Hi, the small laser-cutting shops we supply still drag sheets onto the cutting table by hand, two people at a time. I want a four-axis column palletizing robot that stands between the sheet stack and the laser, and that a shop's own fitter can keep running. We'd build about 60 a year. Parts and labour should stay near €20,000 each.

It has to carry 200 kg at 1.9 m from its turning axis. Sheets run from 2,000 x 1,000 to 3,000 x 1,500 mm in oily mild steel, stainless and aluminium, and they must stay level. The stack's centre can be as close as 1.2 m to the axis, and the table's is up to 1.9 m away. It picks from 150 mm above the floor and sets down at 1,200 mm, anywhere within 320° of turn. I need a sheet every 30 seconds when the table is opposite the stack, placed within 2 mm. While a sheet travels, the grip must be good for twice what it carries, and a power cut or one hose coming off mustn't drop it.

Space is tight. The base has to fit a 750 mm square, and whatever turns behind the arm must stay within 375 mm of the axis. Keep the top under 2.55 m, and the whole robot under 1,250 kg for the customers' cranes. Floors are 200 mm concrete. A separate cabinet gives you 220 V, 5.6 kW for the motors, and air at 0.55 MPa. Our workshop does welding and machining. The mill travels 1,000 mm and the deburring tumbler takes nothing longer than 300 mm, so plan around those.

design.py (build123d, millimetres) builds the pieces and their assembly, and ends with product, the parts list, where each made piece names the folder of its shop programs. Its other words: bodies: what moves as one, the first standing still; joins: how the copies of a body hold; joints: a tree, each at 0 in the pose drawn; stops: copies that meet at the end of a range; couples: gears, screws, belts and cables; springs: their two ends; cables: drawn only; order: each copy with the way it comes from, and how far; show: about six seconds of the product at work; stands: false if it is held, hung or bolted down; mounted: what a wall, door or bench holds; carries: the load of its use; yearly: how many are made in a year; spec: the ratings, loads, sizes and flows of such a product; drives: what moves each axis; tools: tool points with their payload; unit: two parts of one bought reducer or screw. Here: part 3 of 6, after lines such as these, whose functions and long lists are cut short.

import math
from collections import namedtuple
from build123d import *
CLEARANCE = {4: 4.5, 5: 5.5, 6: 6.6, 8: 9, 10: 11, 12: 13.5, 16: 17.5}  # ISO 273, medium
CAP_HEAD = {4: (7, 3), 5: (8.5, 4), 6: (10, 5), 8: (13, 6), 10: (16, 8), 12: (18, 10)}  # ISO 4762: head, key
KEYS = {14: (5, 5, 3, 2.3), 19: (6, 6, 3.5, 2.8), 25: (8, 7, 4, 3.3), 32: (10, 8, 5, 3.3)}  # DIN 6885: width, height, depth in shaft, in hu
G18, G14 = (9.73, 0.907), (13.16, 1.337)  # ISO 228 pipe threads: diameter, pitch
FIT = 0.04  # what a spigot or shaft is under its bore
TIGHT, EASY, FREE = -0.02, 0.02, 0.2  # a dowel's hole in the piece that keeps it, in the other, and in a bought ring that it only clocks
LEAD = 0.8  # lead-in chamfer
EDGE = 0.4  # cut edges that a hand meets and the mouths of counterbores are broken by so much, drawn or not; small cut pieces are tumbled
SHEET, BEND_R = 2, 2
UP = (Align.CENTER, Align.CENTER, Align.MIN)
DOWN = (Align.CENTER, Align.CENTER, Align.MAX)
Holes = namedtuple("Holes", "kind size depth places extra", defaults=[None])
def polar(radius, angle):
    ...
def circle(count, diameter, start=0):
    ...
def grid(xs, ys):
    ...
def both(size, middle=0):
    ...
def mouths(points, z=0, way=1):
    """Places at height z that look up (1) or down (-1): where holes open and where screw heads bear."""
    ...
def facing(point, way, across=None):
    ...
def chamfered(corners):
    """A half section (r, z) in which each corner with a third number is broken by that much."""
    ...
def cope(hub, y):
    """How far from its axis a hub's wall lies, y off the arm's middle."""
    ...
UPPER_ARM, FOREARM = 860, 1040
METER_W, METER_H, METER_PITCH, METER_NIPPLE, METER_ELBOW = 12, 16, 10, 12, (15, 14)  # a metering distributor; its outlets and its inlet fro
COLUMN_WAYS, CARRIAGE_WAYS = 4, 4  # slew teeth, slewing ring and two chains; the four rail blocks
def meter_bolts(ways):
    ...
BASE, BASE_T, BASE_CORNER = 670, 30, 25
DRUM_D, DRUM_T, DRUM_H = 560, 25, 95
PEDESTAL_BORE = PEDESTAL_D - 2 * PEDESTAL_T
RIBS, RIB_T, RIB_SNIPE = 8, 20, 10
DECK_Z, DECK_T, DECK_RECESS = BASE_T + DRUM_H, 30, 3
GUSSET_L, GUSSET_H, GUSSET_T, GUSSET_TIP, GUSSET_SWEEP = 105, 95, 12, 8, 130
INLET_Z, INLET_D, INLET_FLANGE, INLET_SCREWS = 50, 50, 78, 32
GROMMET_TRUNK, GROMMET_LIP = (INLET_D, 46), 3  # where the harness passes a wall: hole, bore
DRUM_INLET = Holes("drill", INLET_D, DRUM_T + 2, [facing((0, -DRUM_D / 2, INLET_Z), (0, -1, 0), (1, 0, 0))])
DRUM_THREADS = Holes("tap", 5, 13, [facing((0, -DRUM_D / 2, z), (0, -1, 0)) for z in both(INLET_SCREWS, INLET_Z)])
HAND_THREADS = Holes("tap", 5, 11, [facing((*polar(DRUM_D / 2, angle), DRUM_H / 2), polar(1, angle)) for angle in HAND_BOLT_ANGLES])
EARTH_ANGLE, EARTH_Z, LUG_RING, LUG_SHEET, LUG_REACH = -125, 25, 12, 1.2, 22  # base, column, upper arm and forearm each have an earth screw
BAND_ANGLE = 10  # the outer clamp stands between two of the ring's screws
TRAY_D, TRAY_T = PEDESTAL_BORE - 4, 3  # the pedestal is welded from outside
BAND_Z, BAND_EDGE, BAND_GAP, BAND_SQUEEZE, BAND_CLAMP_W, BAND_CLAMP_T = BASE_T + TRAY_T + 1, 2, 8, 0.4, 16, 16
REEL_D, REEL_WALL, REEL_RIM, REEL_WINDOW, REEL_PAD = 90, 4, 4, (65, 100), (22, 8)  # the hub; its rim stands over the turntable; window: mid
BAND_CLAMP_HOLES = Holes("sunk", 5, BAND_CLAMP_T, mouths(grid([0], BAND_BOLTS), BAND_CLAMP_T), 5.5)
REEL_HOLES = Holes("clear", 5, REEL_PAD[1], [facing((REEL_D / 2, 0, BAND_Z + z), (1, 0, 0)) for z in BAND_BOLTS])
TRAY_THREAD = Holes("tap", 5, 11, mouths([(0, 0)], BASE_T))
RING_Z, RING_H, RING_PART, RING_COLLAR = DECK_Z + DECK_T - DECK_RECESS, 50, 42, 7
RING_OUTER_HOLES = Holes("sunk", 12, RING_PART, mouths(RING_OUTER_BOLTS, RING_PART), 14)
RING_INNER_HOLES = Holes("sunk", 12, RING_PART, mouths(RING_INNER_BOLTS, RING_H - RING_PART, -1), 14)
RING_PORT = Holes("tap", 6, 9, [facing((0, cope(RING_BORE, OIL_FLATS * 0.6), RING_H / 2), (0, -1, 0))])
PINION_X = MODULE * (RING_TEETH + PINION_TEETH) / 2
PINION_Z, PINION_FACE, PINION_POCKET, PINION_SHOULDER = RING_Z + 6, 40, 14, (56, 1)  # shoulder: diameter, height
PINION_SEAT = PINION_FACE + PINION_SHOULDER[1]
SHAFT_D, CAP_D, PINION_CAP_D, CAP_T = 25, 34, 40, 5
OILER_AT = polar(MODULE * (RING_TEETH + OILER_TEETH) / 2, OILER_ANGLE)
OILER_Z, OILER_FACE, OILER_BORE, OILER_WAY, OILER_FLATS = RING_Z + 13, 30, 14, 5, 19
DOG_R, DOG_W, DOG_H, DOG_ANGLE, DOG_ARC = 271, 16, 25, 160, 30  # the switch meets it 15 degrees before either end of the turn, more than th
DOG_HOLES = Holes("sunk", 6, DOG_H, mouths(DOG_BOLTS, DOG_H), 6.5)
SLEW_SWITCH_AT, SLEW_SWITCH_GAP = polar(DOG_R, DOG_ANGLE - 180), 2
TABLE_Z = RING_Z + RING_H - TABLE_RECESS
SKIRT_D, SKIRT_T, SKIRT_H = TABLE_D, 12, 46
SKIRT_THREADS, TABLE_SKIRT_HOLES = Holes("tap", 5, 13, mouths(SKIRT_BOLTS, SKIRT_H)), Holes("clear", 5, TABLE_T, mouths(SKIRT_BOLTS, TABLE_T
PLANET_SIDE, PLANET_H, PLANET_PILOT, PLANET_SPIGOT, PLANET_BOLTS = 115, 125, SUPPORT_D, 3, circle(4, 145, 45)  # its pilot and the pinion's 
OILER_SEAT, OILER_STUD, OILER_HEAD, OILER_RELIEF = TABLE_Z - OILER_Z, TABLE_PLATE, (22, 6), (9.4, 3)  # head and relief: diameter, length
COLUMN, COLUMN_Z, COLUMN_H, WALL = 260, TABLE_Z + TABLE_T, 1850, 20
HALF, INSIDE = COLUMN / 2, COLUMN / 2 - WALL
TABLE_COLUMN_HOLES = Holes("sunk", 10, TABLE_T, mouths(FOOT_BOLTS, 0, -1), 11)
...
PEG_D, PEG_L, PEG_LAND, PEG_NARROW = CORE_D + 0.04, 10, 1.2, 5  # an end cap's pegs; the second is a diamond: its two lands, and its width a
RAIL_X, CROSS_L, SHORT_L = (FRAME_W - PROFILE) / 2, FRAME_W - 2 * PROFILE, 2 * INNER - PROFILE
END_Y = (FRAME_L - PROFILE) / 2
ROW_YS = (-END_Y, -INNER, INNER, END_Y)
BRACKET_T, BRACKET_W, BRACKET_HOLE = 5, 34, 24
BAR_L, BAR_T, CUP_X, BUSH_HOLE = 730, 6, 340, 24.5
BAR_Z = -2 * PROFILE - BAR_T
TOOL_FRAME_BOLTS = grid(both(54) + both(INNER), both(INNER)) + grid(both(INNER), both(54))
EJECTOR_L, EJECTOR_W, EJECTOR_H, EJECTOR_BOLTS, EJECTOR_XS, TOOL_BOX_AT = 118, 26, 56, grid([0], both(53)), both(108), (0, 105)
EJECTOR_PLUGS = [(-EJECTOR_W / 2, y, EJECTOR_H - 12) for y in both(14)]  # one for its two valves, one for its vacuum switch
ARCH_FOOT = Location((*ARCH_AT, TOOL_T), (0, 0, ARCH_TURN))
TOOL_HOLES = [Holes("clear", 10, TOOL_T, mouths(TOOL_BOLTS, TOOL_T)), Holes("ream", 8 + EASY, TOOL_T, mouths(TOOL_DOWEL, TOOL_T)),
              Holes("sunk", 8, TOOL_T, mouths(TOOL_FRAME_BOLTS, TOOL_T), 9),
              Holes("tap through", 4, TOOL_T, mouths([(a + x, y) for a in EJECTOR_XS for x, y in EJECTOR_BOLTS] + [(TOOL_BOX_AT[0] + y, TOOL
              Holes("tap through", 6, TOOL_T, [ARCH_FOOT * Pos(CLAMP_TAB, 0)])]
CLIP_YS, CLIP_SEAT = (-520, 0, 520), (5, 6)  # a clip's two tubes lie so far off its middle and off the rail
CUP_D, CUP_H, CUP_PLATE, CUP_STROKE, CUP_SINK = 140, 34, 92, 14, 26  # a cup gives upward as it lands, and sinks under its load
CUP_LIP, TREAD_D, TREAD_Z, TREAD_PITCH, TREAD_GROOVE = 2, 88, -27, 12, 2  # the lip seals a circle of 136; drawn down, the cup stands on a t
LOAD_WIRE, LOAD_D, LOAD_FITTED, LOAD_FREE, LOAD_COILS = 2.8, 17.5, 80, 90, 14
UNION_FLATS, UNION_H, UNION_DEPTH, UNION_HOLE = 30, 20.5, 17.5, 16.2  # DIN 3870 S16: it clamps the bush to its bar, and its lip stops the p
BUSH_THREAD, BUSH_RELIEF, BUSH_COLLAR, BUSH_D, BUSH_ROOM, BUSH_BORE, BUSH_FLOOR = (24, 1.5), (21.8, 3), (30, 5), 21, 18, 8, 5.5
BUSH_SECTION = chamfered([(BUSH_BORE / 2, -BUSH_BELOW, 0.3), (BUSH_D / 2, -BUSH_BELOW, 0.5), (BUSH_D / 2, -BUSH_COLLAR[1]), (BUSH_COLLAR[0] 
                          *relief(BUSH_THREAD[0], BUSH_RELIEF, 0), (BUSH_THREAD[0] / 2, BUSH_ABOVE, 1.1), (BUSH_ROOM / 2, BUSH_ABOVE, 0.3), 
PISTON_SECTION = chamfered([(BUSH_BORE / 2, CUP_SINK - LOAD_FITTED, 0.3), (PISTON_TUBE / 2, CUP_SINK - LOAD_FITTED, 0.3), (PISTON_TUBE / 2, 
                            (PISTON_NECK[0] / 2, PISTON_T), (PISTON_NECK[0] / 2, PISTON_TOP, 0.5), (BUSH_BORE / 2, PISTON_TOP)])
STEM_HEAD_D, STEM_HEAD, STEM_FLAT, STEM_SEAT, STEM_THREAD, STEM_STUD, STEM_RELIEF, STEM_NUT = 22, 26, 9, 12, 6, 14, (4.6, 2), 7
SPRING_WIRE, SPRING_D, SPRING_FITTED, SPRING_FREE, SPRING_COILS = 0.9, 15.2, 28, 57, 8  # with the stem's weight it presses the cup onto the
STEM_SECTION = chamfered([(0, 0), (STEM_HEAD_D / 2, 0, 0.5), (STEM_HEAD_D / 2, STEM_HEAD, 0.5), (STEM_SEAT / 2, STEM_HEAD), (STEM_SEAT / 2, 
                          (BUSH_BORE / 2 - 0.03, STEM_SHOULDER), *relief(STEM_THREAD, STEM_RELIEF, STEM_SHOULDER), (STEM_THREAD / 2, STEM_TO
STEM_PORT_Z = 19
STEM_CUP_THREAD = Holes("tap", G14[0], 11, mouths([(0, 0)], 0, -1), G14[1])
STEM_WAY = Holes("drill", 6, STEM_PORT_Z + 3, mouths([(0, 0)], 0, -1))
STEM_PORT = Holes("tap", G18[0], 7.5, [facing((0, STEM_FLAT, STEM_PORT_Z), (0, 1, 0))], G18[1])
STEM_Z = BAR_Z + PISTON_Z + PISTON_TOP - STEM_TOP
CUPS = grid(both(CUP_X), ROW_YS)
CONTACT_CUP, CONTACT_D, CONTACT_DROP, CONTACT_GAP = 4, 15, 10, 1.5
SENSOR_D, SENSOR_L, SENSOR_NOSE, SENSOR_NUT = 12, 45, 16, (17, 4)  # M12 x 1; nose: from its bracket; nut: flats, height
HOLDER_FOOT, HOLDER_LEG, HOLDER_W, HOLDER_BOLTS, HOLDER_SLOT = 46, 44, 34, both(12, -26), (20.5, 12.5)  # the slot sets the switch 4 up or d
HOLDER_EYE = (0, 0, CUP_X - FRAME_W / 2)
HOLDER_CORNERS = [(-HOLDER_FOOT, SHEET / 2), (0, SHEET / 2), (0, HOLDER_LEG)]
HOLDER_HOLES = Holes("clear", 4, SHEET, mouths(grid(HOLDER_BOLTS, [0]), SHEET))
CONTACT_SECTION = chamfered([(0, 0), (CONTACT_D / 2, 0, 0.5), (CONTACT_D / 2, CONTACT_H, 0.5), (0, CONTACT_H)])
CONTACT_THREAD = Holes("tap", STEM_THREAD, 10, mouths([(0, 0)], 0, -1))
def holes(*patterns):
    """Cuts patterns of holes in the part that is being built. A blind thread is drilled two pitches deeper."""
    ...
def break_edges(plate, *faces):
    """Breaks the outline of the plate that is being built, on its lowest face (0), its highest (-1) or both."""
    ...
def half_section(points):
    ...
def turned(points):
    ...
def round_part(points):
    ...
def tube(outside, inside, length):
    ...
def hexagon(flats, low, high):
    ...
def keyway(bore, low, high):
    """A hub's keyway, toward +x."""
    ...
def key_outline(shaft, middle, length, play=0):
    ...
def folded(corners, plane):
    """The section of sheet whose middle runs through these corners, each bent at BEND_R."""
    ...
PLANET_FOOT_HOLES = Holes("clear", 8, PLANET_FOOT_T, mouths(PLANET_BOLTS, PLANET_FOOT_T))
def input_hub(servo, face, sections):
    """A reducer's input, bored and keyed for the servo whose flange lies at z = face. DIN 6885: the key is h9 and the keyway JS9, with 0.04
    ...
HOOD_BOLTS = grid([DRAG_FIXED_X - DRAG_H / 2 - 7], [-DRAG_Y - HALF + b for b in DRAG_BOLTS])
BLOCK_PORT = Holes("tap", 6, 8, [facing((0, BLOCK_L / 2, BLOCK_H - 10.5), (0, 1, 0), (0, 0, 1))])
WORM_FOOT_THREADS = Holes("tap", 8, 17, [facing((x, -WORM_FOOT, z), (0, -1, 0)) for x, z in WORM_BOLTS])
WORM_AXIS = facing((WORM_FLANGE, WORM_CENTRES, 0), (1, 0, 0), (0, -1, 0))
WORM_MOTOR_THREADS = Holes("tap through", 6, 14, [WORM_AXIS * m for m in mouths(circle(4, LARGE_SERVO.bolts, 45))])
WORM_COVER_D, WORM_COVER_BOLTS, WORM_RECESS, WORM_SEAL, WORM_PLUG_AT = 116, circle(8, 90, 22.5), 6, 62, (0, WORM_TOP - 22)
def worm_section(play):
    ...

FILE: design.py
def wheel_section(play, bore):
    end, tip = WORM_SLEEVE / 2 + play, WORM_CENTRES - 15.3 + play
    return [(bore, -end), (20 + play / 4, -end), (20 + play / 4, -14 - play), (tip, -14 - play), (tip, 14 + play), (20 + play / 4, 14 + play), (20 + play / 4, end), (bore, end)]


def make_worm_case():
    middle = (WORM_TOP - WORM_FOOT) / 2
    with BuildPart() as case:
        with BuildSketch():
            with Locations((0, middle)):
                RectangleRounded(WORM_L, WORM_TOP + WORM_FOOT, 6)
        extrude(amount=WORM_W / 2, both=True)
        with BuildSketch(Plane.XY.offset(WORM_W / 2), Plane.XY.offset(WORM_RECESS - WORM_W / 2)):  # the sides lie deep between a rim and the corner bosses
            with Locations((0, middle)):
                RectangleRounded(WORM_L - 12, WORM_TOP + WORM_FOOT - 12, 4)
            with Locations(*grid(both(WORM_L / 2 - 12), (12 - WORM_FOOT, WORM_TOP - 12)), WORM_PLUG_AT):
                Circle(9, mode=Mode.SUBTRACT)
        extrude(amount=-WORM_RECESS, mode=Mode.SUBTRACT)
        with BuildSketch(Plane(WORM_AXIS)):
            RectangleRounded(LARGE_SERVO.side, LARGE_SERVO.side, 8)
        extrude(amount=-14)
        with Locations(WORM_AXIS):
            Cylinder(30, 24, align=DOWN)
            Cylinder(LARGE_SERVO.pilot / 2, 4, align=DOWN, mode=Mode.SUBTRACT)
            add(round_part(worm_section(0.2)), mode=Mode.SUBTRACT)
        revolve(half_section(wheel_section(0.2, 0)), Axis.Z, mode=Mode.SUBTRACT)
        holes(WORM_FOOT_THREADS, WORM_MOTOR_THREADS)
    return case.part


def make_worm_cover():
    with BuildPart() as cover:
        turned(chamfered([(20.1, 0), (WORM_COVER_D / 2, 0), (WORM_COVER_D / 2, WORM_RECESS, 1), (WORM_SEAL / 2, WORM_RECESS), (WORM_SEAL / 2, 2), (20.1, 2)]))
        holes(Holes("drill", 10, 4, mouths(WORM_COVER_BOLTS, WORM_RECESS)))
    return cover.part


def make_worm_cover_screw():  # its low head only
    with BuildPart() as head:
        turned(chamfered([(0, 0), (4.25, 0), (4.25, 3.5, 0.5), (0, 3.5)]))
        with BuildSketch(Plane.XY.offset(3.5)):
            RegularPolygon(2, 6, major_radius=False)
        extrude(amount=-2.5, mode=Mode.SUBTRACT)
    return head.part


def make_worm_seal():  # shaft seal 40 x 62, as it is before its lip is stretched over the sleeve
    lip, outside = 19, WORM_SEAL / 2 + 0.25
    return round_part(chamfered([(lip, 2), (outside, 2), (outside, WORM_RECESS - 0.5, 0.5), (24, WORM_RECESS - 0.5), (22, 4), (lip, 4)]))


def make_worm_plug():
    with BuildPart() as plug:
        turned(chamfered([(0, 0), (7, 0), (7, 4, 0.6), (0, 4)]))
        with BuildSketch(Plane.XY.offset(4)):
            RegularPolygon(2.5, 6, major_radius=False)
        extrude(amount=-3, mode=Mode.SUBTRACT)
    return plug.part


def make_worm():
    return input_hub(LARGE_SERVO, 0, worm_section(0))


def make_worm_wheel():
    with BuildPart() as wheel:
        turned(wheel_section(0, SHAFT_D / 2))
        keyway(SHAFT_D, -WORM_SLEEVE / 2, WORM_SLEEVE / 2)
    return wheel.part


def make_head_shaft():
    with BuildPart() as shaft:
        turned(SHAFT_SECTION)
        for middle, length in SHAFT_KEYWAYS:
            extrude(key_outline(SHAFT_D, middle, length), amount=KEYS[SHAFT_D][1], mode=Mode.SUBTRACT)
        holes(SHAFT_THREADS)
    return shaft.part


def make_key(length):
    with BuildPart() as key:
        extrude(key_outline(SHAFT_D, 0, length, FIT), amount=KEYS[SHAFT_D][1])
    return key.part


def tooth_gap():
    """One gap of the sprocket, on +x: the roller's seat and its two flanks, from outside the tips and back."""
    seat = [(SPROCKET_R + x, y) for x, y in (polar(SPROCKET_SEAT, side * (90 + SPROCKET_FLANK)) for side in (1, -1))]
    ends = [(x + dx, y + dy) for (x, y), (dx, dy) in zip(seat, (polar(9, side * SPROCKET_FLANK) for side in (1, -1)))]
    return ends[0], seat[0], seat[1], ends[1]


def make_sprocket():
    start, left, right, end = tooth_gap()
    with BuildSketch() as gap:
        with BuildLine():
            ThreePointArc(left, (SPROCKET_R - SPROCKET_SEAT, 0), right)
            Polyline(right, end, start, left)
        make_face()
    with BuildPart() as sprocket:
        turned(SPROCKET_SECTION)
        with BuildSketch():
            with PolarLocations(0, SPROCKET_TEETH):
                add(gap.sketch)
        extrude(amount=SPROCKET_L, both=True, mode=Mode.SUBTRACT)
        keyway(SHAFT_D, -SPROCKET_L / 2, SPROCKET_L / 2)
    return sprocket.part


def make_riser():
    with BuildPart() as riser:
        Box(PILLOW_L, PROFILE, RISER_H, align=UP)
        holes(RISER_HOLES)
    return riser.part


def pillow_ring_section(play, bore):
    low, high = -PILLOW_RING[1], -PILLOW_RING[0]
    return [(bore, low), (17 + play, low), (17 + play, -4 - play), (22 + play, -4 - play), (22 + play, 4 + play), (17 + play, 4 + play), (17 + play, high), (bore, high)]


def make_pillow_housing():
    with BuildPart() as housing:
        with BuildSketch():
            RectangleRounded(PILLOW_L, PILLOW_W, 10)
        extrude(amount=PILLOW_FOOT)
        with BuildSketch(Plane.XZ):
            with Locations((0, PILLOW_H)):
                Circle(34.5)
            Polygon((-38, PILLOW_FOOT), (38, PILLOW_FOOT), (34.5, PILLOW_H), (-34.5, PILLOW_H), align=None)
        extrude(amount=13.5, both=True)
        with Locations(Location((0, 0, PILLOW_H), (90, 0, 0))):
            add(round_part(pillow_ring_section(0.05, 0)), mode=Mode.SUBTRACT)
        holes(Holes("clear", 10, PILLOW_FOOT, mouths(PILLOW_BOLTS, PILLOW_FOOT)))
    return housing.part


def make_pillow_ring():
    return round_part(pillow_ring_section(0, SHAFT_D / 2))


GUARD_CORNERS = [(GUARD_HALF + GUARD_FOOT, SHEET / 2), (GUARD_HALF, SHEET / 2), (GUARD_HALF, GUARD_H), (-GUARD_HALF, GUARD_H), (-GUARD_HALF, GUARD_GAP)]
GUARD_END_CORNERS, GUARD_END_HALF = [(0, GUARD_H), (GUARD_END, GUARD_H), (GUARD_END, GUARD_GAP)], GUARD_HALF - 5


def make_chain_guard():
    with BuildPart() as guard:
        extrude(folded(GUARD_CORNERS, Plane.XZ.offset(-GUARD_YS[0])), amount=GUARD_YS[1] - GUARD_YS[0], dir=(0, 1, 0))
        extrude(folded(GUARD_END_CORNERS, Plane.YZ), amount=GUARD_END_HALF, both=True)
        holes(GUARD_HOLES, GUARD_OILER_HOLES)
    return guard.part


def make_chain_end(stud):
    """The last links of a duplex chain, pinned to their M12 tension bolt; its run over the sprocket is drawn among the cables."""
    with BuildPart() as end:
        Cylinder(6, stud, align=DOWN)
        Box(CHAIN_PLATE, CHAIN_W - 7, ANCHOR_EYE + 6, align=UP)
        pins = [(0, ANCHOR_EYE + CHAIN_PITCH * k) for k in range(ANCHOR_LINKS + 1)]
        for link, ys in enumerate(((-15.4, 0, 15.4), (-13.7, -2.9, 2.9, 13.7))):
            with BuildSketch(*[Plane.XZ.offset(y - 0.8) for y in ys]):
                with Locations((0, ANCHOR_EYE + CHAIN_PITCH * (link + 0.5))):
                    SlotCenterToCenter(CHAIN_PITCH, CHAIN_PLATE - 0.4, rotation=90)
            extrude(amount=1.6)
        with BuildSketch(Plane.XZ):
            with Locations(*pins):
                Circle(2.54)
        extrude(amount=CHAIN_W / 2, both=True)
        with BuildSketch(Plane.XZ):
            with Locations(*pins[1:]):
                Circle(CHAIN_ROLLER / 2)
        extrude(amount=13.2, both=True)
    return end.part


# ================================================================ counterweight
def weight_outline(wheels):
    half, (width, floor) = WEIGHT_SIDE / 2, WEIGHT_NOTCH
    with BuildSketch() as outline:
        Rectangle(WEIGHT_SIDE, WEIGHT_SIDE)
        with Locations(*grid([CHANNEL_X], both(half))):
            RectangleRounded(width, 2 * (half - floor), 10, mode=Mode.SUBTRACT)
        for k in range(4 * wheels):
            with Locations(Rot(0, 0, 90 * k) * Pos(WHEEL_ROOM, WHEEL_SEAT)):
                RectangleRounded(half, half, 3, align=Align.MIN, mode=Mode.SUBTRACT)
    return outline.sketch


def make_weight_slab():
    with BuildPart() as slab:
        extrude(weight_outline(False), amount=SLAB_T)
        holes(SLAB_RODS)
    return slab.part

def make_weight_end():
    with BuildPart() as end:
        extrude(weight_outline(True), amount=WEIGHT_END_T)
        holes(WEIGHT_END_RODS, Holes("drill", NUT_ROOM, NUT_SINK, mouths(WEIGHT_RODS, 0, -1)), WEIGHT_WHEEL_THREADS, WEIGHT_CHAIN_THREADS)
    return end.part


def make_guide_wheel():
    return round_part(WHEEL_SECTION)


def make_shoulder_screw():  # ISO 7379 10 x 12
    with BuildPart() as screw:
        turned(chamfered([(0, -13), (4, -13, 0.6), (4, 0), (5, 0), (5, WHEEL_AXLE), (8, WHEEL_AXLE), (8, WHEEL_AXLE + 7, 0.6), (0, WHEEL_AXLE + 7)]))
        with BuildSketch(Plane.XY.offset(WHEEL_AXLE + 7)):
            RegularPolygon(2.5, 6, major_radius=False)
        extrude(amount=-4.2, mode=Mode.SUBTRACT)
    return screw.part


# ================================================================ carriage and drag chain
def make_carriage_plate():
    half, ear, flag = CARRIAGE_W / 2, DRAG_W / 2 - DRAG_Y, FLAG_Y + 12
    with BuildPart() as plate:
        with BuildSketch() as outline:
            Polygon((-half, 0), (half, 0), (half, CARRIAGE_H - EAR_H), (ear, CARRIAGE_H - EAR_H), (ear, CARRIAGE_H), (-flag, CARRIAGE_H), (-flag, CARRIAGE_H - 2 * FLAG_H), (-half, CARRIAGE_H - 2 * FLAG_H), align=None)
            fillet(outline.vertices(), 5)
        extrude(amount=CARRIAGE_T)
        break_edges(plate, -1)
        with Locations(*grid(LAND_XS[:1], (0, (CARRIAGE_H + CROSSING) / 2))):
            Box(LAND_XS[1] - LAND_XS[0], (CARRIAGE_H - CROSSING) / 2, LAND, align=(Align.MIN, Align.MIN, Align.MAX))
        holes(CARRIAGE_BLOCK_HOLES, CARRIAGE_LUG_HOLES, CARRIAGE_THREADS, CARRIAGE_DOWELS, CARRIAGE_METER_THREADS, CARRIAGE_DRAG_HOLES, CARRIAGE_FLAG_HOLES, EAR_THREAD)
    return plate.part


def make_chain_lug():
    with BuildPart() as lug:
        Box(LUG_W, LUG_H, LUG_D, align=UP)
        holes(LUG_THREADS, LUG_CHAIN_HOLES)
    return lug.part


def make_switch_flag():
    with BuildPart() as flag:
        Box(FLAG_T, FLAG_H, FLAG_L, align=UP)
        holes(FLAG_THREADS)
    return flag.part


def drag_links(pins, open_link=None):
    """Links between these pins, in the plane XZ: two cheeks, and a bar across each side."""
    for k, (a, b) in enumerate(zip(pins, pins[1:])):
        middle = Location(((a[0] + b[0]) / 2, (a[1] + b[1]) / 2), math.degrees(math.atan2(b[1] - a[1], b[0] - a[0])))
        cheek = 5 - k % 2 * 1.5
        with BuildSketch(Plane.XZ.offset(DRAG_W / 2 - 5), Plane.XZ.offset(5 - cheek - DRAG_W / 2)) as cheeks:
            with Locations(middle):
                SlotCenterToCenter(DRAG_PITCH, DRAG_H - k % 2)
        extrude(cheeks.sketch, amount=cheek)
        with BuildSketch(Plane.XZ) as bars:
            with Locations(middle), Locations(*[(0, y) for y in both(DRAG_H / 2 - 3)[k == open_link:]]):
                Rectangle(DRAG_PITCH - 20, 3)
        extrude(bars.sketch, amount=DRAG_W / 2 - 3, both=True)


def make_drag_bend():  # the straight runs above it are drawn with the cables
    with BuildPart() as bend:
        drag_links([polar(DRAG_R, 180 + 45 * k) for k in range(5)])
    return bend.part


DRAG_FIXED_HOLES = Holes("clear", 5, 12, mouths([(x - DRAG_FIXED_X, b) for (x, _), b in zip(HOOD_BOLTS, DRAG_BOLTS)], -12, -1))
DRAG_MOVING_THREADS = Holes("tap", 6, 16, [facing((-DRAG_H / 2, b, -20), (-1, 0, 0)) for b in DRAG_BOLTS])


def make_drag_fixed_end():
    with BuildPart() as end:
        Box(DRAG_H, DRAG_W, 40, align=DOWN)
        with Locations((-DRAG_H / 2, 0)):
            Box(26, DRAG_W, 12, align=DOWN)
        Box(*DRAG_MOUTH, 40, align=DOWN, mode=Mode.SUBTRACT)
        drag_links([(0, -22), (0, -22 - DRAG_PITCH)])
        holes(DRAG_FIXED_HOLES)
    return end.part


def make_drag_moving_end():
    with BuildPart() as end:
        Box(DRAG_H, DRAG_W, 36, align=DOWN)
        drag_links([(0, -34 - DRAG_PITCH * k) for k in range(DRAG_LINKS + 1)], open_link=1)
        holes(DRAG_MOVING_THREADS)
    return end.part


# ================================================================ arms
def make_root_plate():
    with BuildPart() as plate:
        with BuildSketch():
            RectangleRounded(ROOT_W, ROOT_H, 5, align=(Align.CENTER, Align.MIN))
        extrude(amount=ROOT_T)
        break_edges(plate, -1)
        holes(ROOT_HOLES, ROOT_DOWEL_HOLE, ROOT_SLOT, ROOT_VENT)
    return plate.part


def mitre(hub, y):
    """The angle at which a side bar, y off the middle, meets a hub."""
    return math.degrees(math.asin(2 * y / hub))


def arm_plate(width, thickness, length, far_hub, openings, outside=-1):
    """A top or bottom plate, coped to the hubs. The long edges of its outside, the highest face (-1) or the lowest (0), are broken."""
    start, end = cope(ELBOW_D, width / 2 - COPE_TIP), length - (cope(far_hub, width / 2 - COPE_TIP) if far_hub else 0)
    with BuildSketch() as outline:
        with Locations((start, 0)):
            Rectangle(end - start, width, align=(Align.MIN, Align.CENTER))
        for x, y, d in [(0, 0, ELBOW_D), *openings] + [(length, 0, far_hub)] * bool(far_hub):
            with Locations((x, y)):
                Circle(d / 2, mode=Mode.SUBTRACT)
    plate = extrude(outline.sketch, amount=thickness)
    chamfer(plate.edges().filter_by(Axis.X).group_by(Axis.Z)[outside], EDGE)


def make_arm_top():
    with BuildPart() as top:
        arm_plate(ARM_W, ARM_T, ARM_L, 0, [(*ARM_LEAD_AT, GROMMET_SMALL[0])])
        holes(ARM_EXIT, ARM_EARTH_THREAD)
    return top.part


def make_arm_bottom():
    with BuildPart() as bottom:
        arm_plate(ARM_W, ARM_T, ARM_L, 0, [(ARM_ENTRY_X, 0, GROMMET_LARGE[0])], outside=0)
    return bottom.part


def side_ends(width, thickness, length, far_hub):
    """Where a side bar's two saw cuts pass its middle, and their mitres."""
    y = (width - thickness) / 2
    return (cope(ELBOW_D, y), -mitre(ELBOW_D, y)), (length - cope(far_hub, y), mitre(far_hub, y)) if far_hub else (length, 0)


def side_bar(width, height, thickness, length, far_hub, side=1):
    """Along x about its own middle; its outside looks to side * y."""
    ends = side_ends(width, thickness, length, far_hub)
    corners = [(x + y * math.tan(math.radians(angle)), side * y) for (x, angle), ys in zip(ends, (both(-thickness / 2), both(thickness / 2))) for y in ys]
    with BuildSketch() as outline:
        Polygon(*corners[::side], align=None)
    extrude(outline.sketch, amount=height / 2 - thickness, both=True)


def make_arm_side():
    with BuildPart() as bar:
        side_bar(ARM_W, ARM_H, ARM_T, ARM_L, 0)
    return bar.part


def make_arm_web():
    with BuildPart() as web:
        with BuildSketch():
            Polygon(*WEB_FREE_EDGE, (ARM_L, 0), align=None)
            for x, below, d in WEB_HOLES:
                with Locations((x, -below)):
                    Circle(d / 2, mode=Mode.SUBTRACT)
        extrude(amount=WEB_T)
        rims = web.edges().filter_by(Plane.XY)
        chamfer(rims - rims.group_by(Axis.Y)[-1] - rims.group_by(Axis.X)[-1], EDGE)  # all but the welded edges
        holes(WEB_THREAD)
    return web.part


def make_forearm_top():
    with BuildPart() as top:
        arm_plate(FORE_W, FORE_T, FOREARM, WRIST_D, [(FORE_LEAD_X, 0, GROMMET_SMALL[0])])
        holes(FORE_ENTRY, FORE_BEACON_THREADS, FORE_BEACON_LEAD, FORE_EARTH_THREAD)
    return top.part


def make_forearm_bottom():
    with BuildPart() as bottom:
        arm_plate(FORE_W, FORE_T, FOREARM, WRIST_D, [], outside=0)
    return bottom.part


def make_forearm_near_side():
    with BuildPart() as bar:
        side_bar(FORE_W, FORE_H, FORE_T, FOREARM, WRIST_D)
    return bar.part


def make_forearm_far_side():
    with BuildPart() as bar:
        side_bar(FORE_W, FORE_H, FORE_T, FOREARM, WRIST_D, -1)
        holes(FORE_EXIT)
    return bar.part


def make_conduit_gland():
    with BuildPart() as gland:
        turned(chamfered([(0, -GLAND_SHANK), (GLAND_THREAD[0] / 2, -GLAND_SHANK, 1), (GLAND_THREAD[0] / 2, 0), (17.5, 0), (17.5, GLAND_L, 1), (0, GLAND_L)]))
        hexagon(36, 0, 7)
        holes(Holes("drill", CONDUIT, GLAND_L - 4, mouths([(0, 0)], GLAND_L)), Holes("drill", CONDUIT - 2, GLAND_L + GLAND_SHANK, mouths([(0, 0)], GLAND_L)))
    return gland.part


def make_forearm_hub():
    with BuildPart() as hub:
        turned(HUB_SECTION)
        holes(HUB_HOLES, HUB_DOWEL, HUB_LID_THREADS)
    return hub.part


def make_hub_lid():
    with BuildPart() as lid:
        Cylinder(HUB_LID_D / 2, HUB_LID_T, align=UP)
        holes(Holes("clear", 5, HUB_LID_T, mouths(HUB_LID_BOLTS, HUB_LID_T)))
    return lid.part


def make_beacon_base():
    with BuildPart() as base:
        turned(chamfered([(0, 8), (BEACON_FOOT / 2, 8), (BEACON_FOOT / 2, 12, 1), (BEACON_D / 2 - 2, 12), (BEACON_D / 2 - 2, 40), *BEACON_BEAD, (0, 47)]))
        with Locations(*BEACON_BOLTS):
            Cylinder(5, 8, align=UP)
        holes(Holes("clear", 4, 12, mouths(BEACON_BOLTS, 12)))
    return base.part


def make_beacon_lens():
    r, top = BEACON_D / 2, BEACON_H
    with BuildPart() as lens:
        turned(chamfered([(r - 4, 47), *BEACON_BEAD[::-1], (r + 1, 40), (r + 1, 50), (r, 50), (r - 1, top, 6), (0, top), (0, top - 3), (r - 4, top - 3, 4.5)]))
        with BuildSketch(Plane.XY.offset(54)):  # the flutes that spread its light
            with PolarLocations(r + 1.5, BEACON_FLUTES):
                Circle(3.5)
        extrude(amount=top, mode=Mode.SUBTRACT)
    return lens.part


# ================================================================ elbow and wrist: z = 0 at the housing's underside
def joint_housing(j):
    with BuildPart() as housing:
        turned(housing_section(j))
        holes(*housing_holes(j))
    return housing.part


def make_elbow_housing():
    return joint_housing(ELBOW_JOINT)


def make_wrist_housing():
    return joint_housing(WRIST_JOINT)


def motor_plate(j):
    with BuildPart() as plate:
        turned(motor_plate_section(j))
        holes(*motor_plate_holes(j))
    return plate.part


def make_elbow_motor_plate():
    return motor_plate(ELBOW_JOINT)


def make_wrist_motor_plate():
    return motor_plate(WRIST_JOINT)


def output_flange(j, patterns):
    with BuildPart() as flange:
        turned(flange_section(j))
        holes(*patterns)
    return flange.part


def make_elbow_flange():
    return output_flange(ELBOW_JOINT, ELBOW_FLANGE_HOLES)


def make_tool_flange():
    return output_flange(WRIST_JOINT, TOOL_FLANGE_HOLES)


def joint_shim(j):
    with BuildPart() as shim:
        add(tube(j.pilot - 6, j.bore + 1, SHIM))
        holes(*shim_holes(j))
    return shim.part


def make_elbow_shim():
    return joint_shim(ELBOW_JOINT)


def make_wrist_shim():
    return joint_shim(WRIST_JOINT)


def roller_holes(j):
    """The outer ring's holes, then the inner ring's."""
    return (Holes("sunk", j.outer_size, j.ring_h, mouths(j.outer, 0, -1), j.outer_size + 1),
            Holes("clear", j.inner_size, j.ring_h, mouths(j.inner, 0, -1)), Holes("drill", j.dowel_size + FREE, j.ring_h, mouths(j.dowel, 0, -1)))


def roller_race(j, play):
    r, middle, rib = j.race / 2 + play, j.ring_h / 2, j.roller * math.sin(math.radians(45)) + play
    return [(r, 0), (r, middle - rib), (r + rib, middle), (r, middle + rib), (r, j.ring_h)]


def make_roller_outer(j):  # a bolted ring made to order, to fit the hub
    r = (j.ring - FIT) / 2
    with BuildPart() as ring:
        turned(chamfered([(r, 0, LEAD), (r, j.ring_h, LEAD), *roller_race(j, 0.05)[::-1]]))
        holes(roller_holes(j)[0])
    return ring.part


def make_roller_inner(j):  # the crossed rollers are drawn as one rib
    with BuildPart() as ring:
        turned(chamfered([(j.bore / 2, 0, LEAD), *roller_race(j, 0)[:-1], (j.race / 2, j.ring_h - 1), (j.bore / 2, j.ring_h - 1, LEAD)]))
        holes(*roller_holes(j)[1:])
    return ring.part


# A gearhead: z = 0 on the housing's floor.
def gearhead_holes(j):
    return Holes("sunk", j.bolt_size, j.gear_h, mouths(circle(6, j.bolts), j.gear_h), j.bolt_size + 1), Holes("tap", j.plate_size, 13, mouths(circle(6, j.bolts, 30), j.gear_h))


def output_holes(j):
    face = output_face(j)
    return Holes("tap", j.inner_size, 19, mouths(j.inner, face, -1)), Holes("drill", j.dowel_size + FREE, DOWEL_REACH + 2, mouths(j.dowel, face, -1))


def make_gearhead_case(j):
    pilot, room, hub = (j.pilot - FIT) / 2, j.pilot / 2 - 1.9, j.servo.shaft - 0.95
    with BuildPart() as case:
        turned(chamfered([(room - 1, -SPIGOT), (pilot, -SPIGOT, LEAD), (pilot, 0), (j.gear / 2, 0, LEAD), (j.gear / 2, j.gear_h, LEAD), (j.gear / 4, j.gear_h), (j.gear / 4, j.gear_h - 4),
                          (hub, j.gear_h - 4), (hub, j.gear_h - 7.9), (room, j.gear_h - 7.9), (room, 1.9), (room - 1, 1.9)]))
        holes(*gearhead_holes(j))
    return case.part


def make_gearhead_output(j):
    spigot, rim, face = (j.bore - FIT) / 2, j.pilot / 2 - 2, output_face(j)
    with BuildPart() as output:
        turned(chamfered([(0, face - SHIM - SPIGOT), (spigot, face - SHIM - SPIGOT, LEAD), (spigot, face), (rim - 1, face, 0.5), (rim - 1, 2), (rim, 2), (rim, j.gear_h * 0.4), (0, j.gear_h * 0.4)]))
        holes(*output_holes(j))
    return output.part


def make_gearhead_input(j):
    low, hub = j.gear_h * 0.4 + 0.2, j.servo.shaft - 1
    return input_hub(j.servo, j.gear_h + j.plate_t, [(0, low), (j.pilot / 2 - 6, low), (j.pilot / 2 - 6, j.gear_h - 8), (hub, j.gear_h - 8), (hub, j.gear_h), (0, j.gear_h)])


# ================================================================ suction frame
def profile_outline():
    """The 40 x 80 profile's outside, counter-clockwise, as (x, y, corner radius): one slot in each narrow face and two in each wide one."""
    half = PROFILE / 2
    jaw = [(half, SLOT_OPEN / 2), (half - SLOT_LIP, SLOT_OPEN / 2), (half - SLOT_LIP, SLOT_W / 2), (half - SLOT_LIP - 4, SLOT_W / 2), (half - SLOT_DEPTH, SLOT_FLOOR / 2)]
    slot = [(x, -y) for x, y in jaw] + jaw[::-1]
    side = [(x, y - half, 0) for x, y in slot] + [(x, y + half, 0) for x, y in slot] + [(half, PROFILE, PROFILE_CORNER)] + [(-y, x + half, 0) for x, y in slot] + [(-half, PROFILE, PROFILE_CORNER)]
    return side + [(-x, -y, r) for x, y, r in side]


def profile(length):
    with BuildPart() as bar:
        with BuildSketch() as section:
            Polygon(*[p[:2] for p in profile_outline()], align=None)
            fillet(section.vertices().filter_by(lambda v: abs(v.X) + abs(v.Y) > 1.5 * PROFILE - 0.1), PROFILE_CORNER)
            RectangleRounded(*VOID, 2, mode=Mode.SUBTRACT)
            with Locations(*grid([0], both(PROFILE / 2))):
                Circle(CORE_D / 2, mode=Mode.SUBTRACT)
        extrude(amount=length / 2, both=True)
    return bar.part


def make_frame_rail():
    return profile(FRAME_L)


def make_cross_member():
    return profile(CROSS_L)


def make_short_member():
    return profile(SHORT_L)


def make_end_cap():  # the round peg locates it; the diamond keeps it from turning, and takes up what the profile's cores stray apart
    with BuildPart() as peg:
        turned(chamfered([(0, -PEG_L), (PEG_D / 2, -PEG_L, LEAD), (PEG_D / 2, 0), (0, 0)]))
    with BuildPart() as diamond:
        add(peg.part)
        with BuildSketch():
            Polygon((0, -PEG_NARROW / 2), (PEG_D / 2, -PEG_LAND / 2), (PEG_D / 2, PEG_LAND / 2), (0, PEG_NARROW / 2), align=None)
            mirror(about=Plane.YZ)
        extrude(amount=PEG_L, dir=(0, 0, -1), mode=Mode.INTERSECT)
    with BuildPart() as cap:
        with BuildSketch():
            RectangleRounded(PROFILE, 2 * PROFILE, PROFILE_CORNER)
        extrude(amount=4)
        chamfer(cap.edges().group_by(Axis.Z)[-1], 1)
        for y, shape in zip(both(PROFILE / 2), (peg, diamond)):
            with Locations((0, y)):
                add(shape.part)
    return cap.part


BRACKET_MOUTHS = [facing((BRACKET_HOLE, BRACKET_T, 0), (0, 1, 0), (1, 0, 0)), facing((BRACKET_T, BRACKET_HOLE, 0), (1, 0, 0), (0, 1, 0))]


def make_corner_bracket():
    with BuildPart() as bracket:
        with BuildSketch():
            Polygon((0, 0), (PROFILE, 0), (PROFILE, BRACKET_T), (BRACKET_T, PROFILE), (0, PROFILE), align=None)
        extrude(amount=BRACKET_W / 2, both=True)
        with Locations((BRACKET_T, BRACKET_T)):
            Box(PROFILE, PROFILE, BRACKET_W - 8, align=(Align.MIN, Align.MIN, Align.CENTER), mode=Mode.SUBTRACT)
        holes(Holes("clear", 8, BRACKET_T, BRACKET_MOUTHS))
    return bracket.part


def make_slot_nut(size):  # for slot 8; its shoulders lie on z = 0 and the slot runs along x
    with BuildPart() as nut:
        with BuildSketch(Plane.YZ):
            Polygon((0, -6.4), (4.35, -6.4), (6.75, -4), (6.75, 0), (3.9, 0), (3.9, 1.2), (0, 1.2), align=None)
            mirror(about=Plane.YZ)
        extrude(amount=11, both=True)
        Hole(size / 2)
    return nut.part


def make_tool_plate():
    with BuildPart() as plate:
        with BuildSketch():
            RectangleRounded(TOOL_PLATE, TOOL_PLATE, 5)
            Circle(WRIST_JOINT.bore / 2, mode=Mode.SUBTRACT)
        extrude(amount=TOOL_T)
        break_edges(plate, 0, -1)
        holes(*TOOL_HOLES)
    return plate.part


def make_cup_bar():
    with BuildPart() as bar:
        with BuildSketch():
            RectangleRounded(BAR_L, PROFILE, 6)
            with Locations(*grid(both(CUP_X), [0])):
                Circle(BUSH_HOLE / 2, mode=Mode.SUBTRACT)
            with Locations(*grid(both(RAIL_X), [0])):
                Circle(CLEARANCE[8] / 2, mode=Mode.SUBTRACT)
        extrude(amount=BAR_T)
        break_edges(bar, 0, -1)
    return bar.part


def make_stem_bush():
    return round_part(BUSH_SECTION)


def make_bush_nut():  # its inner cone is drawn flat
    with BuildPart() as nut:
        add(make_nut(UNION_HOLE, UNION_FLATS, UNION_H))
        Cylinder(BUSH_THREAD[0] / 2, UNION_DEPTH, align=UP, mode=Mode.SUBTRACT)
    return nut.part


def make_stem_piston():
    return round_part(PISTON_SECTION)


def make_load_spring():
    return tube(LOAD_D, LOAD_D - 2 * LOAD_WIRE, LOAD_FITTED)


def make_cup_stem():
    with BuildPart() as stem:
        turned(STEM_SECTION)
        with Locations((0, STEM_FLAT, 0)):  # the face for the fitting
            Box(STEM_HEAD_D, STEM_HEAD_D, STEM_HEAD, align=(Align.CENTER, Align.MIN, Align.MIN), mode=Mode.SUBTRACT)
        holes(STEM_CUP_THREAD, STEM_WAY, STEM_PORT)
    return stem.part


def make_contact_ring():  # screwed onto the stem's end
    with BuildPart() as ring:
        turned(CONTACT_SECTION)
        holes(CONTACT_THREAD)
    return ring.part


def make_contact_bracket():
    with BuildPart() as bracket:
        extrude(folded(HOLDER_CORNERS, Plane.XZ), amount=HOLDER_W / 2, both=True)
        with BuildSketch(Plane.YZ.shift_origin(HOLDER_EYE)):
            SlotOverall(*HOLDER_SLOT)
        extrude(amount=SHEET, both=True, mode=Mode.SUBTRACT)
        holes(HOLDER_HOLES)
    return bracket.part


def make_contact_switch():
    return round_part(chamfered([(0, SENSOR_NOSE - SENSOR_L), (SENSOR_D / 2, SENSOR_NOSE - SENSOR_L, 0.5), (SENSOR_D / 2, SENSOR_NOSE, 0.5), (0, SENSOR_NOSE)]))


def make_stem_spring():
    return tube(SPRING_D, SPRING_D - 2 * SPRING_WIRE, SPRING_FITTED)


def make_cup_plate():
    with BuildPart() as plate:
        turned(chamfered([(3, -9), (CUP_PLATE / 2, -9), (CUP_PLATE / 2, -4, 1), (G14[0] / 2, -4), (G14[0] / 2, 8.5, 0.8), (3, 8.5)]))
        with BuildSketch():
            RegularPolygon(9.5, 6, major_radius=False)
            Circle(3, mode=Mode.SUBTRACT)
        extrude(amount=-4)
    return plate.part


def make_cup():
    r, lines = CUP_D / 2, 7
    with BuildPart() as cup:
        with BuildSketch(Plane.XZ):
            with BuildLine():
                Polyline((r - CUP_LIP, -CUP_H), (r - 17, -24.5), (r - 20, -15), (TREAD_D / 2, -15), (TREAD_D / 2, TREAD_Z), (3, TREAD_Z), (3, -9), (r - 19, -9))
                RadiusArc((r - 19, -9), (r - 13, -19), 9)
                Line((r - 13, -19), (r - 14, -22))
                RadiusArc((r - 14, -22), (r, -CUP_H), 30)
                Line((r, -CUP_H), (r - CUP_LIP, -CUP_H))
            make_face()
        revolve(axis=Axis.Z)
        with BuildSketch(Plane.XY.offset(TREAD_Z)):
            with GridLocations(TREAD_PITCH, 1, lines, 1):
                Rectangle(TREAD_GROOVE, TREAD_D + 1)
            with GridLocations(1, TREAD_PITCH, 1, lines):
                Rectangle(TREAD_D + 1, TREAD_GROOVE)
            Circle(TREAD_D / 2 + 1, mode=Mode.INTERSECT)
        extrude(amount=TREAD_GROOVE, mode=Mode.SUBTRACT)
    return cup.part


ELBOW_FITTING = (23.5, 15)  # reach and height of the tube's axis


def make_elbow_fitting():
    reach, height = ELBOW_FITTING
    with BuildPart() as fitting:
        turned(chamfered([(0, -6), (G18[0] / 2, -6, 0.6), (G18[0] / 2, 0), (6.5, 0), (6.5, height + 6, 2), (0, height + 6)]))
        with Locations(facing((reach, 0, height), (1, 0, 0))):
            Cylinder(7.5, reach + 2, align=DOWN)
            Cylinder(4, reach + 0.5, align=DOWN, mode=Mode.SUBTRACT)
        holes(Holes("drill", 5.6, height + 6, mouths([(0, 0)], -6, -1)))
    return fitting.part


TEE_ARM = 24


def make_tee(feed):
    with BuildPart() as tee:
        ends = [facing(polar(TEE_ARM, angle), polar(1, angle)) for angle in (0, 90, 180)]
        Sphere(8)
        with Locations(*ends):
            Cylinder(7.5, TEE_ARM - 4, align=DOWN)
        holes(Holes("drill", 8, TEE_ARM - 5, ends[::2]), Holes("drill", feed, TEE_ARM - 10, ends[1:2]), Holes("drill", 5, TEE_ARM, ends[1:2]), Holes("drill", 5.5, 2 * TEE_ARM, ends[:1]))
    return tee.part


def make_tube_clip():  # it snaps into the rail's slot, which runs along x
    leg, lip = SLOT_OPEN / 2 - 0.05, -SLOT_LIP - 0.05
    with BuildPart() as clip:
        with BuildSketch(Plane.YZ):
            Polygon((0, 0), (leg - 1, 0), (leg - 1, lip - 3), (leg - 0.4, lip - 3), (leg + 0.4, lip), (leg, lip), (leg, 0), (11, 0), (11, 9), (0, 9), align=None)
            with Locations(CLIP_SEAT):
                Circle(4, mode=Mode.SUBTRACT)
            mirror(about=Plane.YZ)
        extrude(amount=8, both=True)
    return clip.part


def make_p_clip(d):  # round y
    with BuildPart() as clamp:
        with BuildSketch(Plane.XZ):
            Rectangle(CLAMP_TAB + 8, SHEET, align=Align.MIN)
            with Locations((0, d / 2 + SHEET - 0.1)):
                Circle(d / 2 + SHEET - 0.2)
                Circle(d / 2, mode=Mode.SUBTRACT)
        extrude(amount=8, both=True)
        holes(Holes("clear", 6, SHEET, mouths([(CLAMP_TAB, 0)], SHEET)))
    return clamp.part


def make_harness_spacer():
    return tube(POST_D, 6.4, POST_H)

def make_ejector():
    with BuildPart() as ejector:
        Box(EJECTOR_W, EJECTOR_L, 12, align=UP)
        Box(EJECTOR_W, 64, EJECTOR_H, align=UP)
        with Locations(facing((0, 46, 38), (0, 1, 0))):  # vacuum port
            Cylinder(7.5, 14, align=DOWN)
        with Locations(facing((0, 0, EJECTOR_H + 20), (0, 0, 1))):  # silencer
            Cylinder(10, 20, align=DOWN)
        with Locations(facing((0, -46, 38), (0, -1, 0))):  # air supply
            Cylinder(7.5, 14, align=DOWN)
        with Locations(*[facing(at, (-1, 0, 0)) for at in EJECTOR_PLUGS]):
            Cylinder(6, 10, align=UP)
        holes(Holes("clear", 4, 12, mouths(grid([0], [y for _, y in EJECTOR_BOLTS]), 12)))
    return ejector.part


# ================================================================ standard parts
def make_cap_screw(size, length):  # ISO 4762
    head, key = CAP_HEAD[size]
    with BuildPart() as screw:
        turned(chamfered([(0, -length), (size / 2, -length, 0.6), (size / 2, 0), (head / 2, 0), (head / 2, size, size / 10), (0, size)]))
        with BuildSketch(Plane.XY.offset(size)):
            RegularPolygon(key / 2, 6, major_radius=False)
        extrude(amount=-0.55 * size, mode=Mode.SUBTRACT)
    return screw.part


def make_button_screw(length):  # ISO 7380 M5
    with BuildPart() as screw:
        turned(chamfered([(0, -length), (2.5, -length, 0.6), (2.5, 0), (4.75, 0), (4.75, 0.4), (4.3, 1.1), (1.9, 2.75), (0, 2.75)]))
        with BuildSketch(Plane.XY.offset(2.75)):
            RegularPolygon(1.5, 6, major_radius=False)
        extrude(amount=-1.6, mode=Mode.SUBTRACT)
    return screw.part


def make_nut(size, flats, height):
    with BuildPart() as nut:
        with BuildSketch():
            RegularPolygon(flats / 2, 6, major_radius=False, rotation=30)
            Circle(size / 2, mode=Mode.SUBTRACT)
        extrude(amount=height)
        revolve(half_section(chamfered([(0, 0), (flats * 0.6, 0, flats * 0.09), (flats * 0.6, height, flats * 0.09), (0, height)])), Axis.Z, mode=Mode.INTERSECT)
    return nut.part


def make_dowel(size, length):  # ISO 2338
    return round_part(chamfered([(0, 0), (size / 2, 0, LEAD), (size / 2, length, LEAD), (0, length)]))


def make_tie_rod():
    return round_part(chamfered([(0, -WEIGHT_ROD_L), (8, -WEIGHT_ROD_L, 0.6), (8, 0), (0, 0)]))


# ================================================================ where each copy stands
def on(place, places, rise=0):
    return [place * p * Pos(0, 0, rise) for p in places]


def seats(place, h):
    """Where the screws of a pattern of holes bear."""
    return on(place, h.places, -h.extra if h.kind == "sunk" else 0)


DRUM, DECK, RING, TABLE, COVER, HEAD = (Pos(0, 0, z) for z in (BASE_T, DECK_Z, RING_Z, TABLE_Z, COLUMN_Z, HEAD_Z))
INLET = DRUM * DRUM_INLET.places[0]
EARTH_LUGS = [DRUM * facing((*polar(cope(PEDESTAL_BORE, LUG_RING / 2), EARTH_ANGLE), EARTH_Z), polar(-1, EARTH_ANGLE), (0, 0, 1)), BACK * Location((*COLUMN_EARTH_AT, WALL), (0, 0, 180)),
              ARM * Location((*ARM_EARTH_AT, ARM_H), (0, 0, 180)), FORE * Pos(*FORE_EARTH_AT, FORE_H)]
EARTH_SCREWS = on(Location(), EARTH_LUGS, LUG_SHEET)
BAND_CLAMPS = [Rot(0, 0, BAND_ANGLE) * facing((cope(PEDESTAL_BORE, BAND_CLAMP_W / 2), 0, BAND_Z), (-1, 0, 0), (0, -1, 0)), facing((REEL_D / 2, 0, BAND_Z), (1, 0, 0), (0, 1, 0))]
DOG = Location((0, 0, DECK_Z + DECK_T), (0, 0, DOG_ANGLE))
SUPPORT = Pos(PINION_X, 0, PINION_Z + PINION_SEAT)
PLANET = Pos(PINION_X, 0, COLUMN_Z)
SLEW_MOTOR = PLANET * Location((0, 0, PLANET_H), (0, 0, -90))
PINION_CAP = mouths([(PINION_X, 0)], PINION_Z + PINION_POCKET, -1)
DUCT = facing((0, -HALF, 0), (0, -1, 0), (1, 0, 0))
HARNESS_CLAMPS = [DUCT * Location((x, z, POST_H), (0, 0, 90 - 90 * side)) for x, z, side in HARNESS_CLIPS]
HARNESS_POSTS = on(NEAR, NEAR_HARNESS_THREADS.places)
PUMP = BACK * Pos(0, PUMP_Y, WALL)
COLUMN_BOX = BACK * Pos(*BOX_AT, WALL)
COLUMN_METER, CARRIAGE_METER = BACK * Pos(*COLUMN_METER_AT, WALL), CARRIAGE * Location((*CARRIAGE_METER_AT, 0), (180, 0, 0))
SLEW_FITTINGS = [Pos(*OILER_AT, OILER_Z + OILER_SEAT + OILER_STUD), RING * RING_PORT.places[0]]
BLOCKS = [FRONT * Location((x, CARRIAGE_Z - COLUMN_Z + y, WALL + PAD_H), (0, 0, 180 * BLOCK_YS.index(y))) for x, y in grid(both(RAIL_Y), BLOCK_YS)]  # their oil ports face each other
BLOCK_FITTINGS = [block * BLOCK_PORT.places[0] for block in BLOCKS]
RAILS = [FRONT * Pos(x, RAIL_MIDDLE, WALL + PAD_H) for x in both(RAIL_Y)]
LOWER_PADS, UPPER_PADS = ([FRONT * Location((x, RAIL_MIDDLE + sum(steps) / len(steps), WALL), (0, 0, 180 * (x < 0))) for x in both(RAIL_Y)] for steps in (LOWER_PAD, UPPER_PAD))
STOPS = [FRONT * Location((0, y, WALL), (0, 0, turn)) for y, turn in zip(STOP_YS, (0, 180))]
SWITCHES = [NEAR * Pos(-SWITCH_X, DATUM_Y, WALL), *[FAR * Pos(SWITCH_X, y, WALL) for y in LIMIT_YS]]
WORM = facing((WORM_X, WORM_Y, SHAFT_Z), (0, -1, 0), (1, 0, 0))
WORM_COVER = WORM * Pos(0, 0, WORM_W / 2 - WORM_RECESS)
SHAFT = facing((WORM_X, 0, SHAFT_Z), (0, -1, 0), (1, 0, 0))
SHAFT_CAPS = on(SHAFT, SHAFT_THREADS.places, 1)
LIFT_MOTOR = WORM * WORM_AXIS
RISER = Pos(WORM_X, PILLOW_Y, HEAD_Z + HEAD_T)
GUARD = Pos(WORM_X, 0, HEAD_Z + HEAD_T)
CHAIN_OILERS = on(GUARD, GUARD_OILER_HOLES.places)
WEIGHT_ENDS = [Pos(0, 0, WEIGHT_Z), Location((0, 0, WEIGHT_Z + WEIGHT_H), (180, 0, 0))]
WHEELS = [p for end in WEIGHT_ENDS for p in on(end, WEIGHT_WHEEL_THREADS.places)]
NUT_M12 = 10.8
BACK_EYE_Z = WEIGHT_Z + WEIGHT_H + NUT_M12
FRONT_EYE_Z = 2 * (SHAFT_Z - ANCHOR_EYE) - BACK_EYE_Z - (CHAIN_LINKS - SPROCKET_TEETH / 2) * CHAIN_PITCH  # it leaves 23 to take up
FRONT_STUD, BACK_STUD = 115, 40
ROOT = CARRIAGE * Pos(0, 0, CARRIAGE_T)
WEBS = [ARM * facing((0, y, 0), (0, -1, 0), (1, 0, 0)) for y in (-WEB_Y, WEB_Y + WEB_T)]
EAR_GLAND, WEB_GLAND, ARM_GLAND = CARRIAGE * EAR_THREAD.places[0], WEBS[0] * WEB_THREAD.places[0], ARM * Pos(ARM_EXIT_X, 0, ARM_H)
FORE_GLAND, WRIST_GLAND = FORE * Pos(FORE_ENTRY_X, 0, FORE_H), FORE * facing((FORE_EXIT_X, -FORE_W / 2, FORE_H / 2), (0, -1, 0))
DRAG_FIXED, DRAG_MOVING = Pos(DRAG_FIXED_X, DRAG_Y, HOOD_Z), Pos(DRAG_MOVING_X, DRAG_Y, CARRIAGE_Z + CARRIAGE_H - DRAG_DROP)
DRAG_BEND = Pos(DRAG_MOVING_X + DRAG_R, DRAG_Y, DRAG_BEND_Z)
ELBOW_OUT, WRIST_OUT = FORE * Pos(0, 0, ARM_Z - FORE_Z), FRAME * Pos(0, 0, FORE_Z - FRAME_Z)
WRIST_IN = WRIST * Rot(0, 0, 180)  # the wrist motor's plugs look to the elbow
BEACON = FORE * Pos(BEACON_X, 0, FORE_H)


def floor_of(place, j):
    return place * Pos(0, 0, j.floor)


def plate_of(place, j):
    return place * Pos(0, 0, j.floor + j.gear_h)


def motor_of(place, j):
    return place * Pos(0, 0, j.floor + j.gear_h + j.plate_t)


def motor_seats(place, s):
    return on(place, mouths(circle(4, s.bolts, 45), s.flange))


ELBOW_MOTOR, WRIST_MOTOR = motor_of(ARM, ELBOW_JOINT), motor_of(WRIST_IN, WRIST_JOINT)
CORNERS = [(side, y + way * PROFILE / 2, way) for side in (-1, 1) for y in ROW_YS for way in (-1, 1) if abs(y) < END_Y or way * y < 0]
BRACKETS = [FRAME * Location((side * CROSS_L / 2, y, -1.5 * PROFILE), (0, 0, {(-1, 1): 0, (1, 1): 90, (1, -1): 180, (-1, -1): 270}[side, way])) for side, y, way in CORNERS]
BRACKET_SEATS = [p for bracket in BRACKETS for p in on(bracket, BRACKET_MOUTHS)]
BAR_SEATS = [FRAME * facing((x, y, BAR_Z), (0, 0, -1), (0, 1, 0)) for x, y in grid(both(RAIL_X), ROW_YS)]
PLATE_NUTS = [FRAME * Location((x, y, -SLOT_LIP), (0, 0, 90 * (abs(y) != INNER))) for x, y in TOOL_FRAME_BOLTS]
HOLDER = FRAME * facing((-FRAME_W / 2, END_Y - CONTACT_D / 2 - CONTACT_GAP - SENSOR_NOSE, -PROFILE / 2), (-1, 0, 0), (0, 1, 0))
CONTACT = HOLDER * facing(HOLDER_EYE, (1, 0, 0))
CLAMP = FRAME * facing((-FRAME_W / 2, 0, -PROFILE / 2), (-1, 0, 0), (0, -1, 0))
ARCH_CLAMP = FRAME * ARCH_FOOT
CLIPS = [FRAME * facing((side * FRAME_W / 2, y, -1.5 * PROFILE), (side, 0, 0), (0, 1, 0)) for side, y in grid([1], CLIP_YS) + grid([-1], CLIP_YS[::2])]
EJECTORS = [FRAME * facing((x, 0, 0), (0, 0, -1), (x, 0, 0)) for x in EJECTOR_XS]
TOOL_BOX = FRAME * facing((*TOOL_BOX_AT, 0), (0, 0, -1), (0, 1, 0))
STEMS = [FRAME * Location((x, y, STEM_Z), (0, 0, 180 * (ROW_YS.index(y) % 2))) for x, y in CUPS]  # each port looks to the tee between its pair
FITTING = facing((0, STEM_FLAT, STEM_PORT_Z), (0, 1, 0), (0, 0, 1))
SIDE_TEES = [FRAME * facing((x, y, -1.5 * PROFILE), (1, 0, 0), (0, -1, 0)) for x, y in grid(both(FRAME_W / 2 + 8), both((END_Y + INNER) / 2))]
MAIN_TEES = [FRAME * Location((-way * 100, way * 480, -10), (0, 0, 90 + way * 90)) for way in (1, -1)]
AIR_TEE = FRAME * Location((0, -108, -38), (0, 0, 0))
SWITCH_SEATS = mouths(grid(SWITCH_BOLTS, [0]), SWITCH_T)
COLUMN_BOX_SEATS, FRAME_BOX_SEATS = (mouths(box_bolts(sockets), BOX_T - 8) for sockets in (COLUMN_SOCKETS, FRAME_SOCKETS))

PLACES = {
    "base": {
        "Base plate": [Location()], "Pedestal": [DRUM], "Drum": [DRUM], "Deck": [DECK],
        "Pedestal grommet": [DRUM * facing((0, -cope(PEDESTAL_BORE, INLET_D / 2 + GROMMET_LIP), INLET_Z), (0, 1, 0))],
        "Base rib": [Rot(0, 0, (k + 0.5) * 360 / RIBS) * facing((0, RIB_T / 2, BASE_T), (0, -1, 0), (1, 0, 0)) for k in range(RIBS)],
        "Base gusset": [Rot(0, 0, 45 + 90 * k) * facing((DRUM_D / 2, GUSSET_T / 2, BASE_T), (0, -1, 0), (1, 0, 0)) for k in range(4)],
        "Base connector": [INLET], "Connector screw": on(DRUM, DRUM_THREADS.places, 6),
        "Earth lug": EARTH_LUGS[:1], "Earth screw": EARTH_SCREWS[:1], "Hand cover": [DRUM], "Hand cover screw": on(DRUM, HAND_THREADS.places, SHEET),
        "Slewing ring outer": [RING], "Ring screw": seats(RING, RING_OUTER_HOLES),
        "Slew dog": [DOG], "Dog screw": seats(DOG, DOG_HOLES),
        "Cable tray": [DRUM], "Tray screw": on(Location(), TRAY_THREAD.places, TRAY_T), "Band clamp": BAND_CLAMPS[:1], "Band screw": seats(BAND_CLAMPS[0], BAND_CLAMP_HOLES),
    },
    "column": {
        "Turntable": [TABLE], "Skirt": [Pos(0, 0, TABLE_Z - SKIRT_H)], "Skirt screw": seats(TABLE, TABLE_SKIRT_HOLES), "Slewing ring inner": [RING], "Turntable screw": seats(RING, RING_INNER_HOLES),
        "Column front": [FRONT], "Column back": [BACK], "Column near side": [NEAR], "Column far side": [FAR],
        "Column screw": seats(TABLE, TABLE_COLUMN_HOLES), "Column dowel": on(NEAR, FOOT_DOWEL.places, -16) + on(FAR, FOOT_DOWEL.places, -16),
        "Lower rail pad": LOWER_PADS, "Upper rail pad": UPPER_PADS, "Column floor": [Pos(0, 0, COLUMN_Z + FLOOR_Y)],
        "Lead channel": [Location((CHANNEL_X, side * (INSIDE - CHANNEL_H), COLUMN_Z + FLOOR_Y), (0, 0, 90 - side * 90)) for side in (-1, 1)],
        "Column earth lug": EARTH_LUGS[1:2], "Column earth screw": EARTH_SCREWS[1:2], "Pinion bearing outer": [SUPPORT],
        "Cable hub": [Location()], "Hub band clamp": BAND_CLAMPS[1:], "Hub band screw": seats(BAND_CLAMPS[1], BAND_CLAMP_HOLES), "Hub band nut": [p * Location((0, 0, -REEL_PAD[1]), (180, 0, 0)) for p in REEL_HOLES.places],
        "Harness spacer": HARNESS_POSTS, "Harness clamp": HARNESS_CLAMPS, "Harness screw": on(Location(), HARNESS_POSTS, POST_H + SHEET),
        "Column distributor": [COLUMN_METER], "Column distributor screw": on(COLUMN_METER, mouths(meter_bolts(COLUMN_WAYS), METER_H)), "Slew oil fitting": SLEW_FITTINGS,
        "Chain oiler": CHAIN_OILERS, "Chain oiler nut": [p * Location((0, 0, -SHEET), (180, 0, 0)) for p in CHAIN_OILERS],
        "Cleat": [facing((HALF + CLEAT / 2, side * (COVER_HALF - SHEET - CLEAT), COLUMN_Z + z), (0, side, 0), (1, 0, 0)) for side, z in grid((-1, 1), COVER_SCREW_ZS)]
        + [facing((DUCT_RIGHT - SHEET - CLEAT, -HALF - CLEAT / 2, z), (1, 0, 0), (0, 1, 0)) for z in DUCT_SCREW_ZS],
        "Slew gearbox case": [PLANET], "Slew gearbox screw": seats(PLANET, PLANET_FOOT_HOLES),
        "Slew motor case": [SLEW_MOTOR], "Slew motor screw": motor_seats(SLEW_MOTOR, SLEW_SERVO),
        "Oiler axle": [Pos(*OILER_AT, OILER_Z)], "Slew switch": [Pos(*SLEW_SWITCH_AT, COLUMN_Z)],
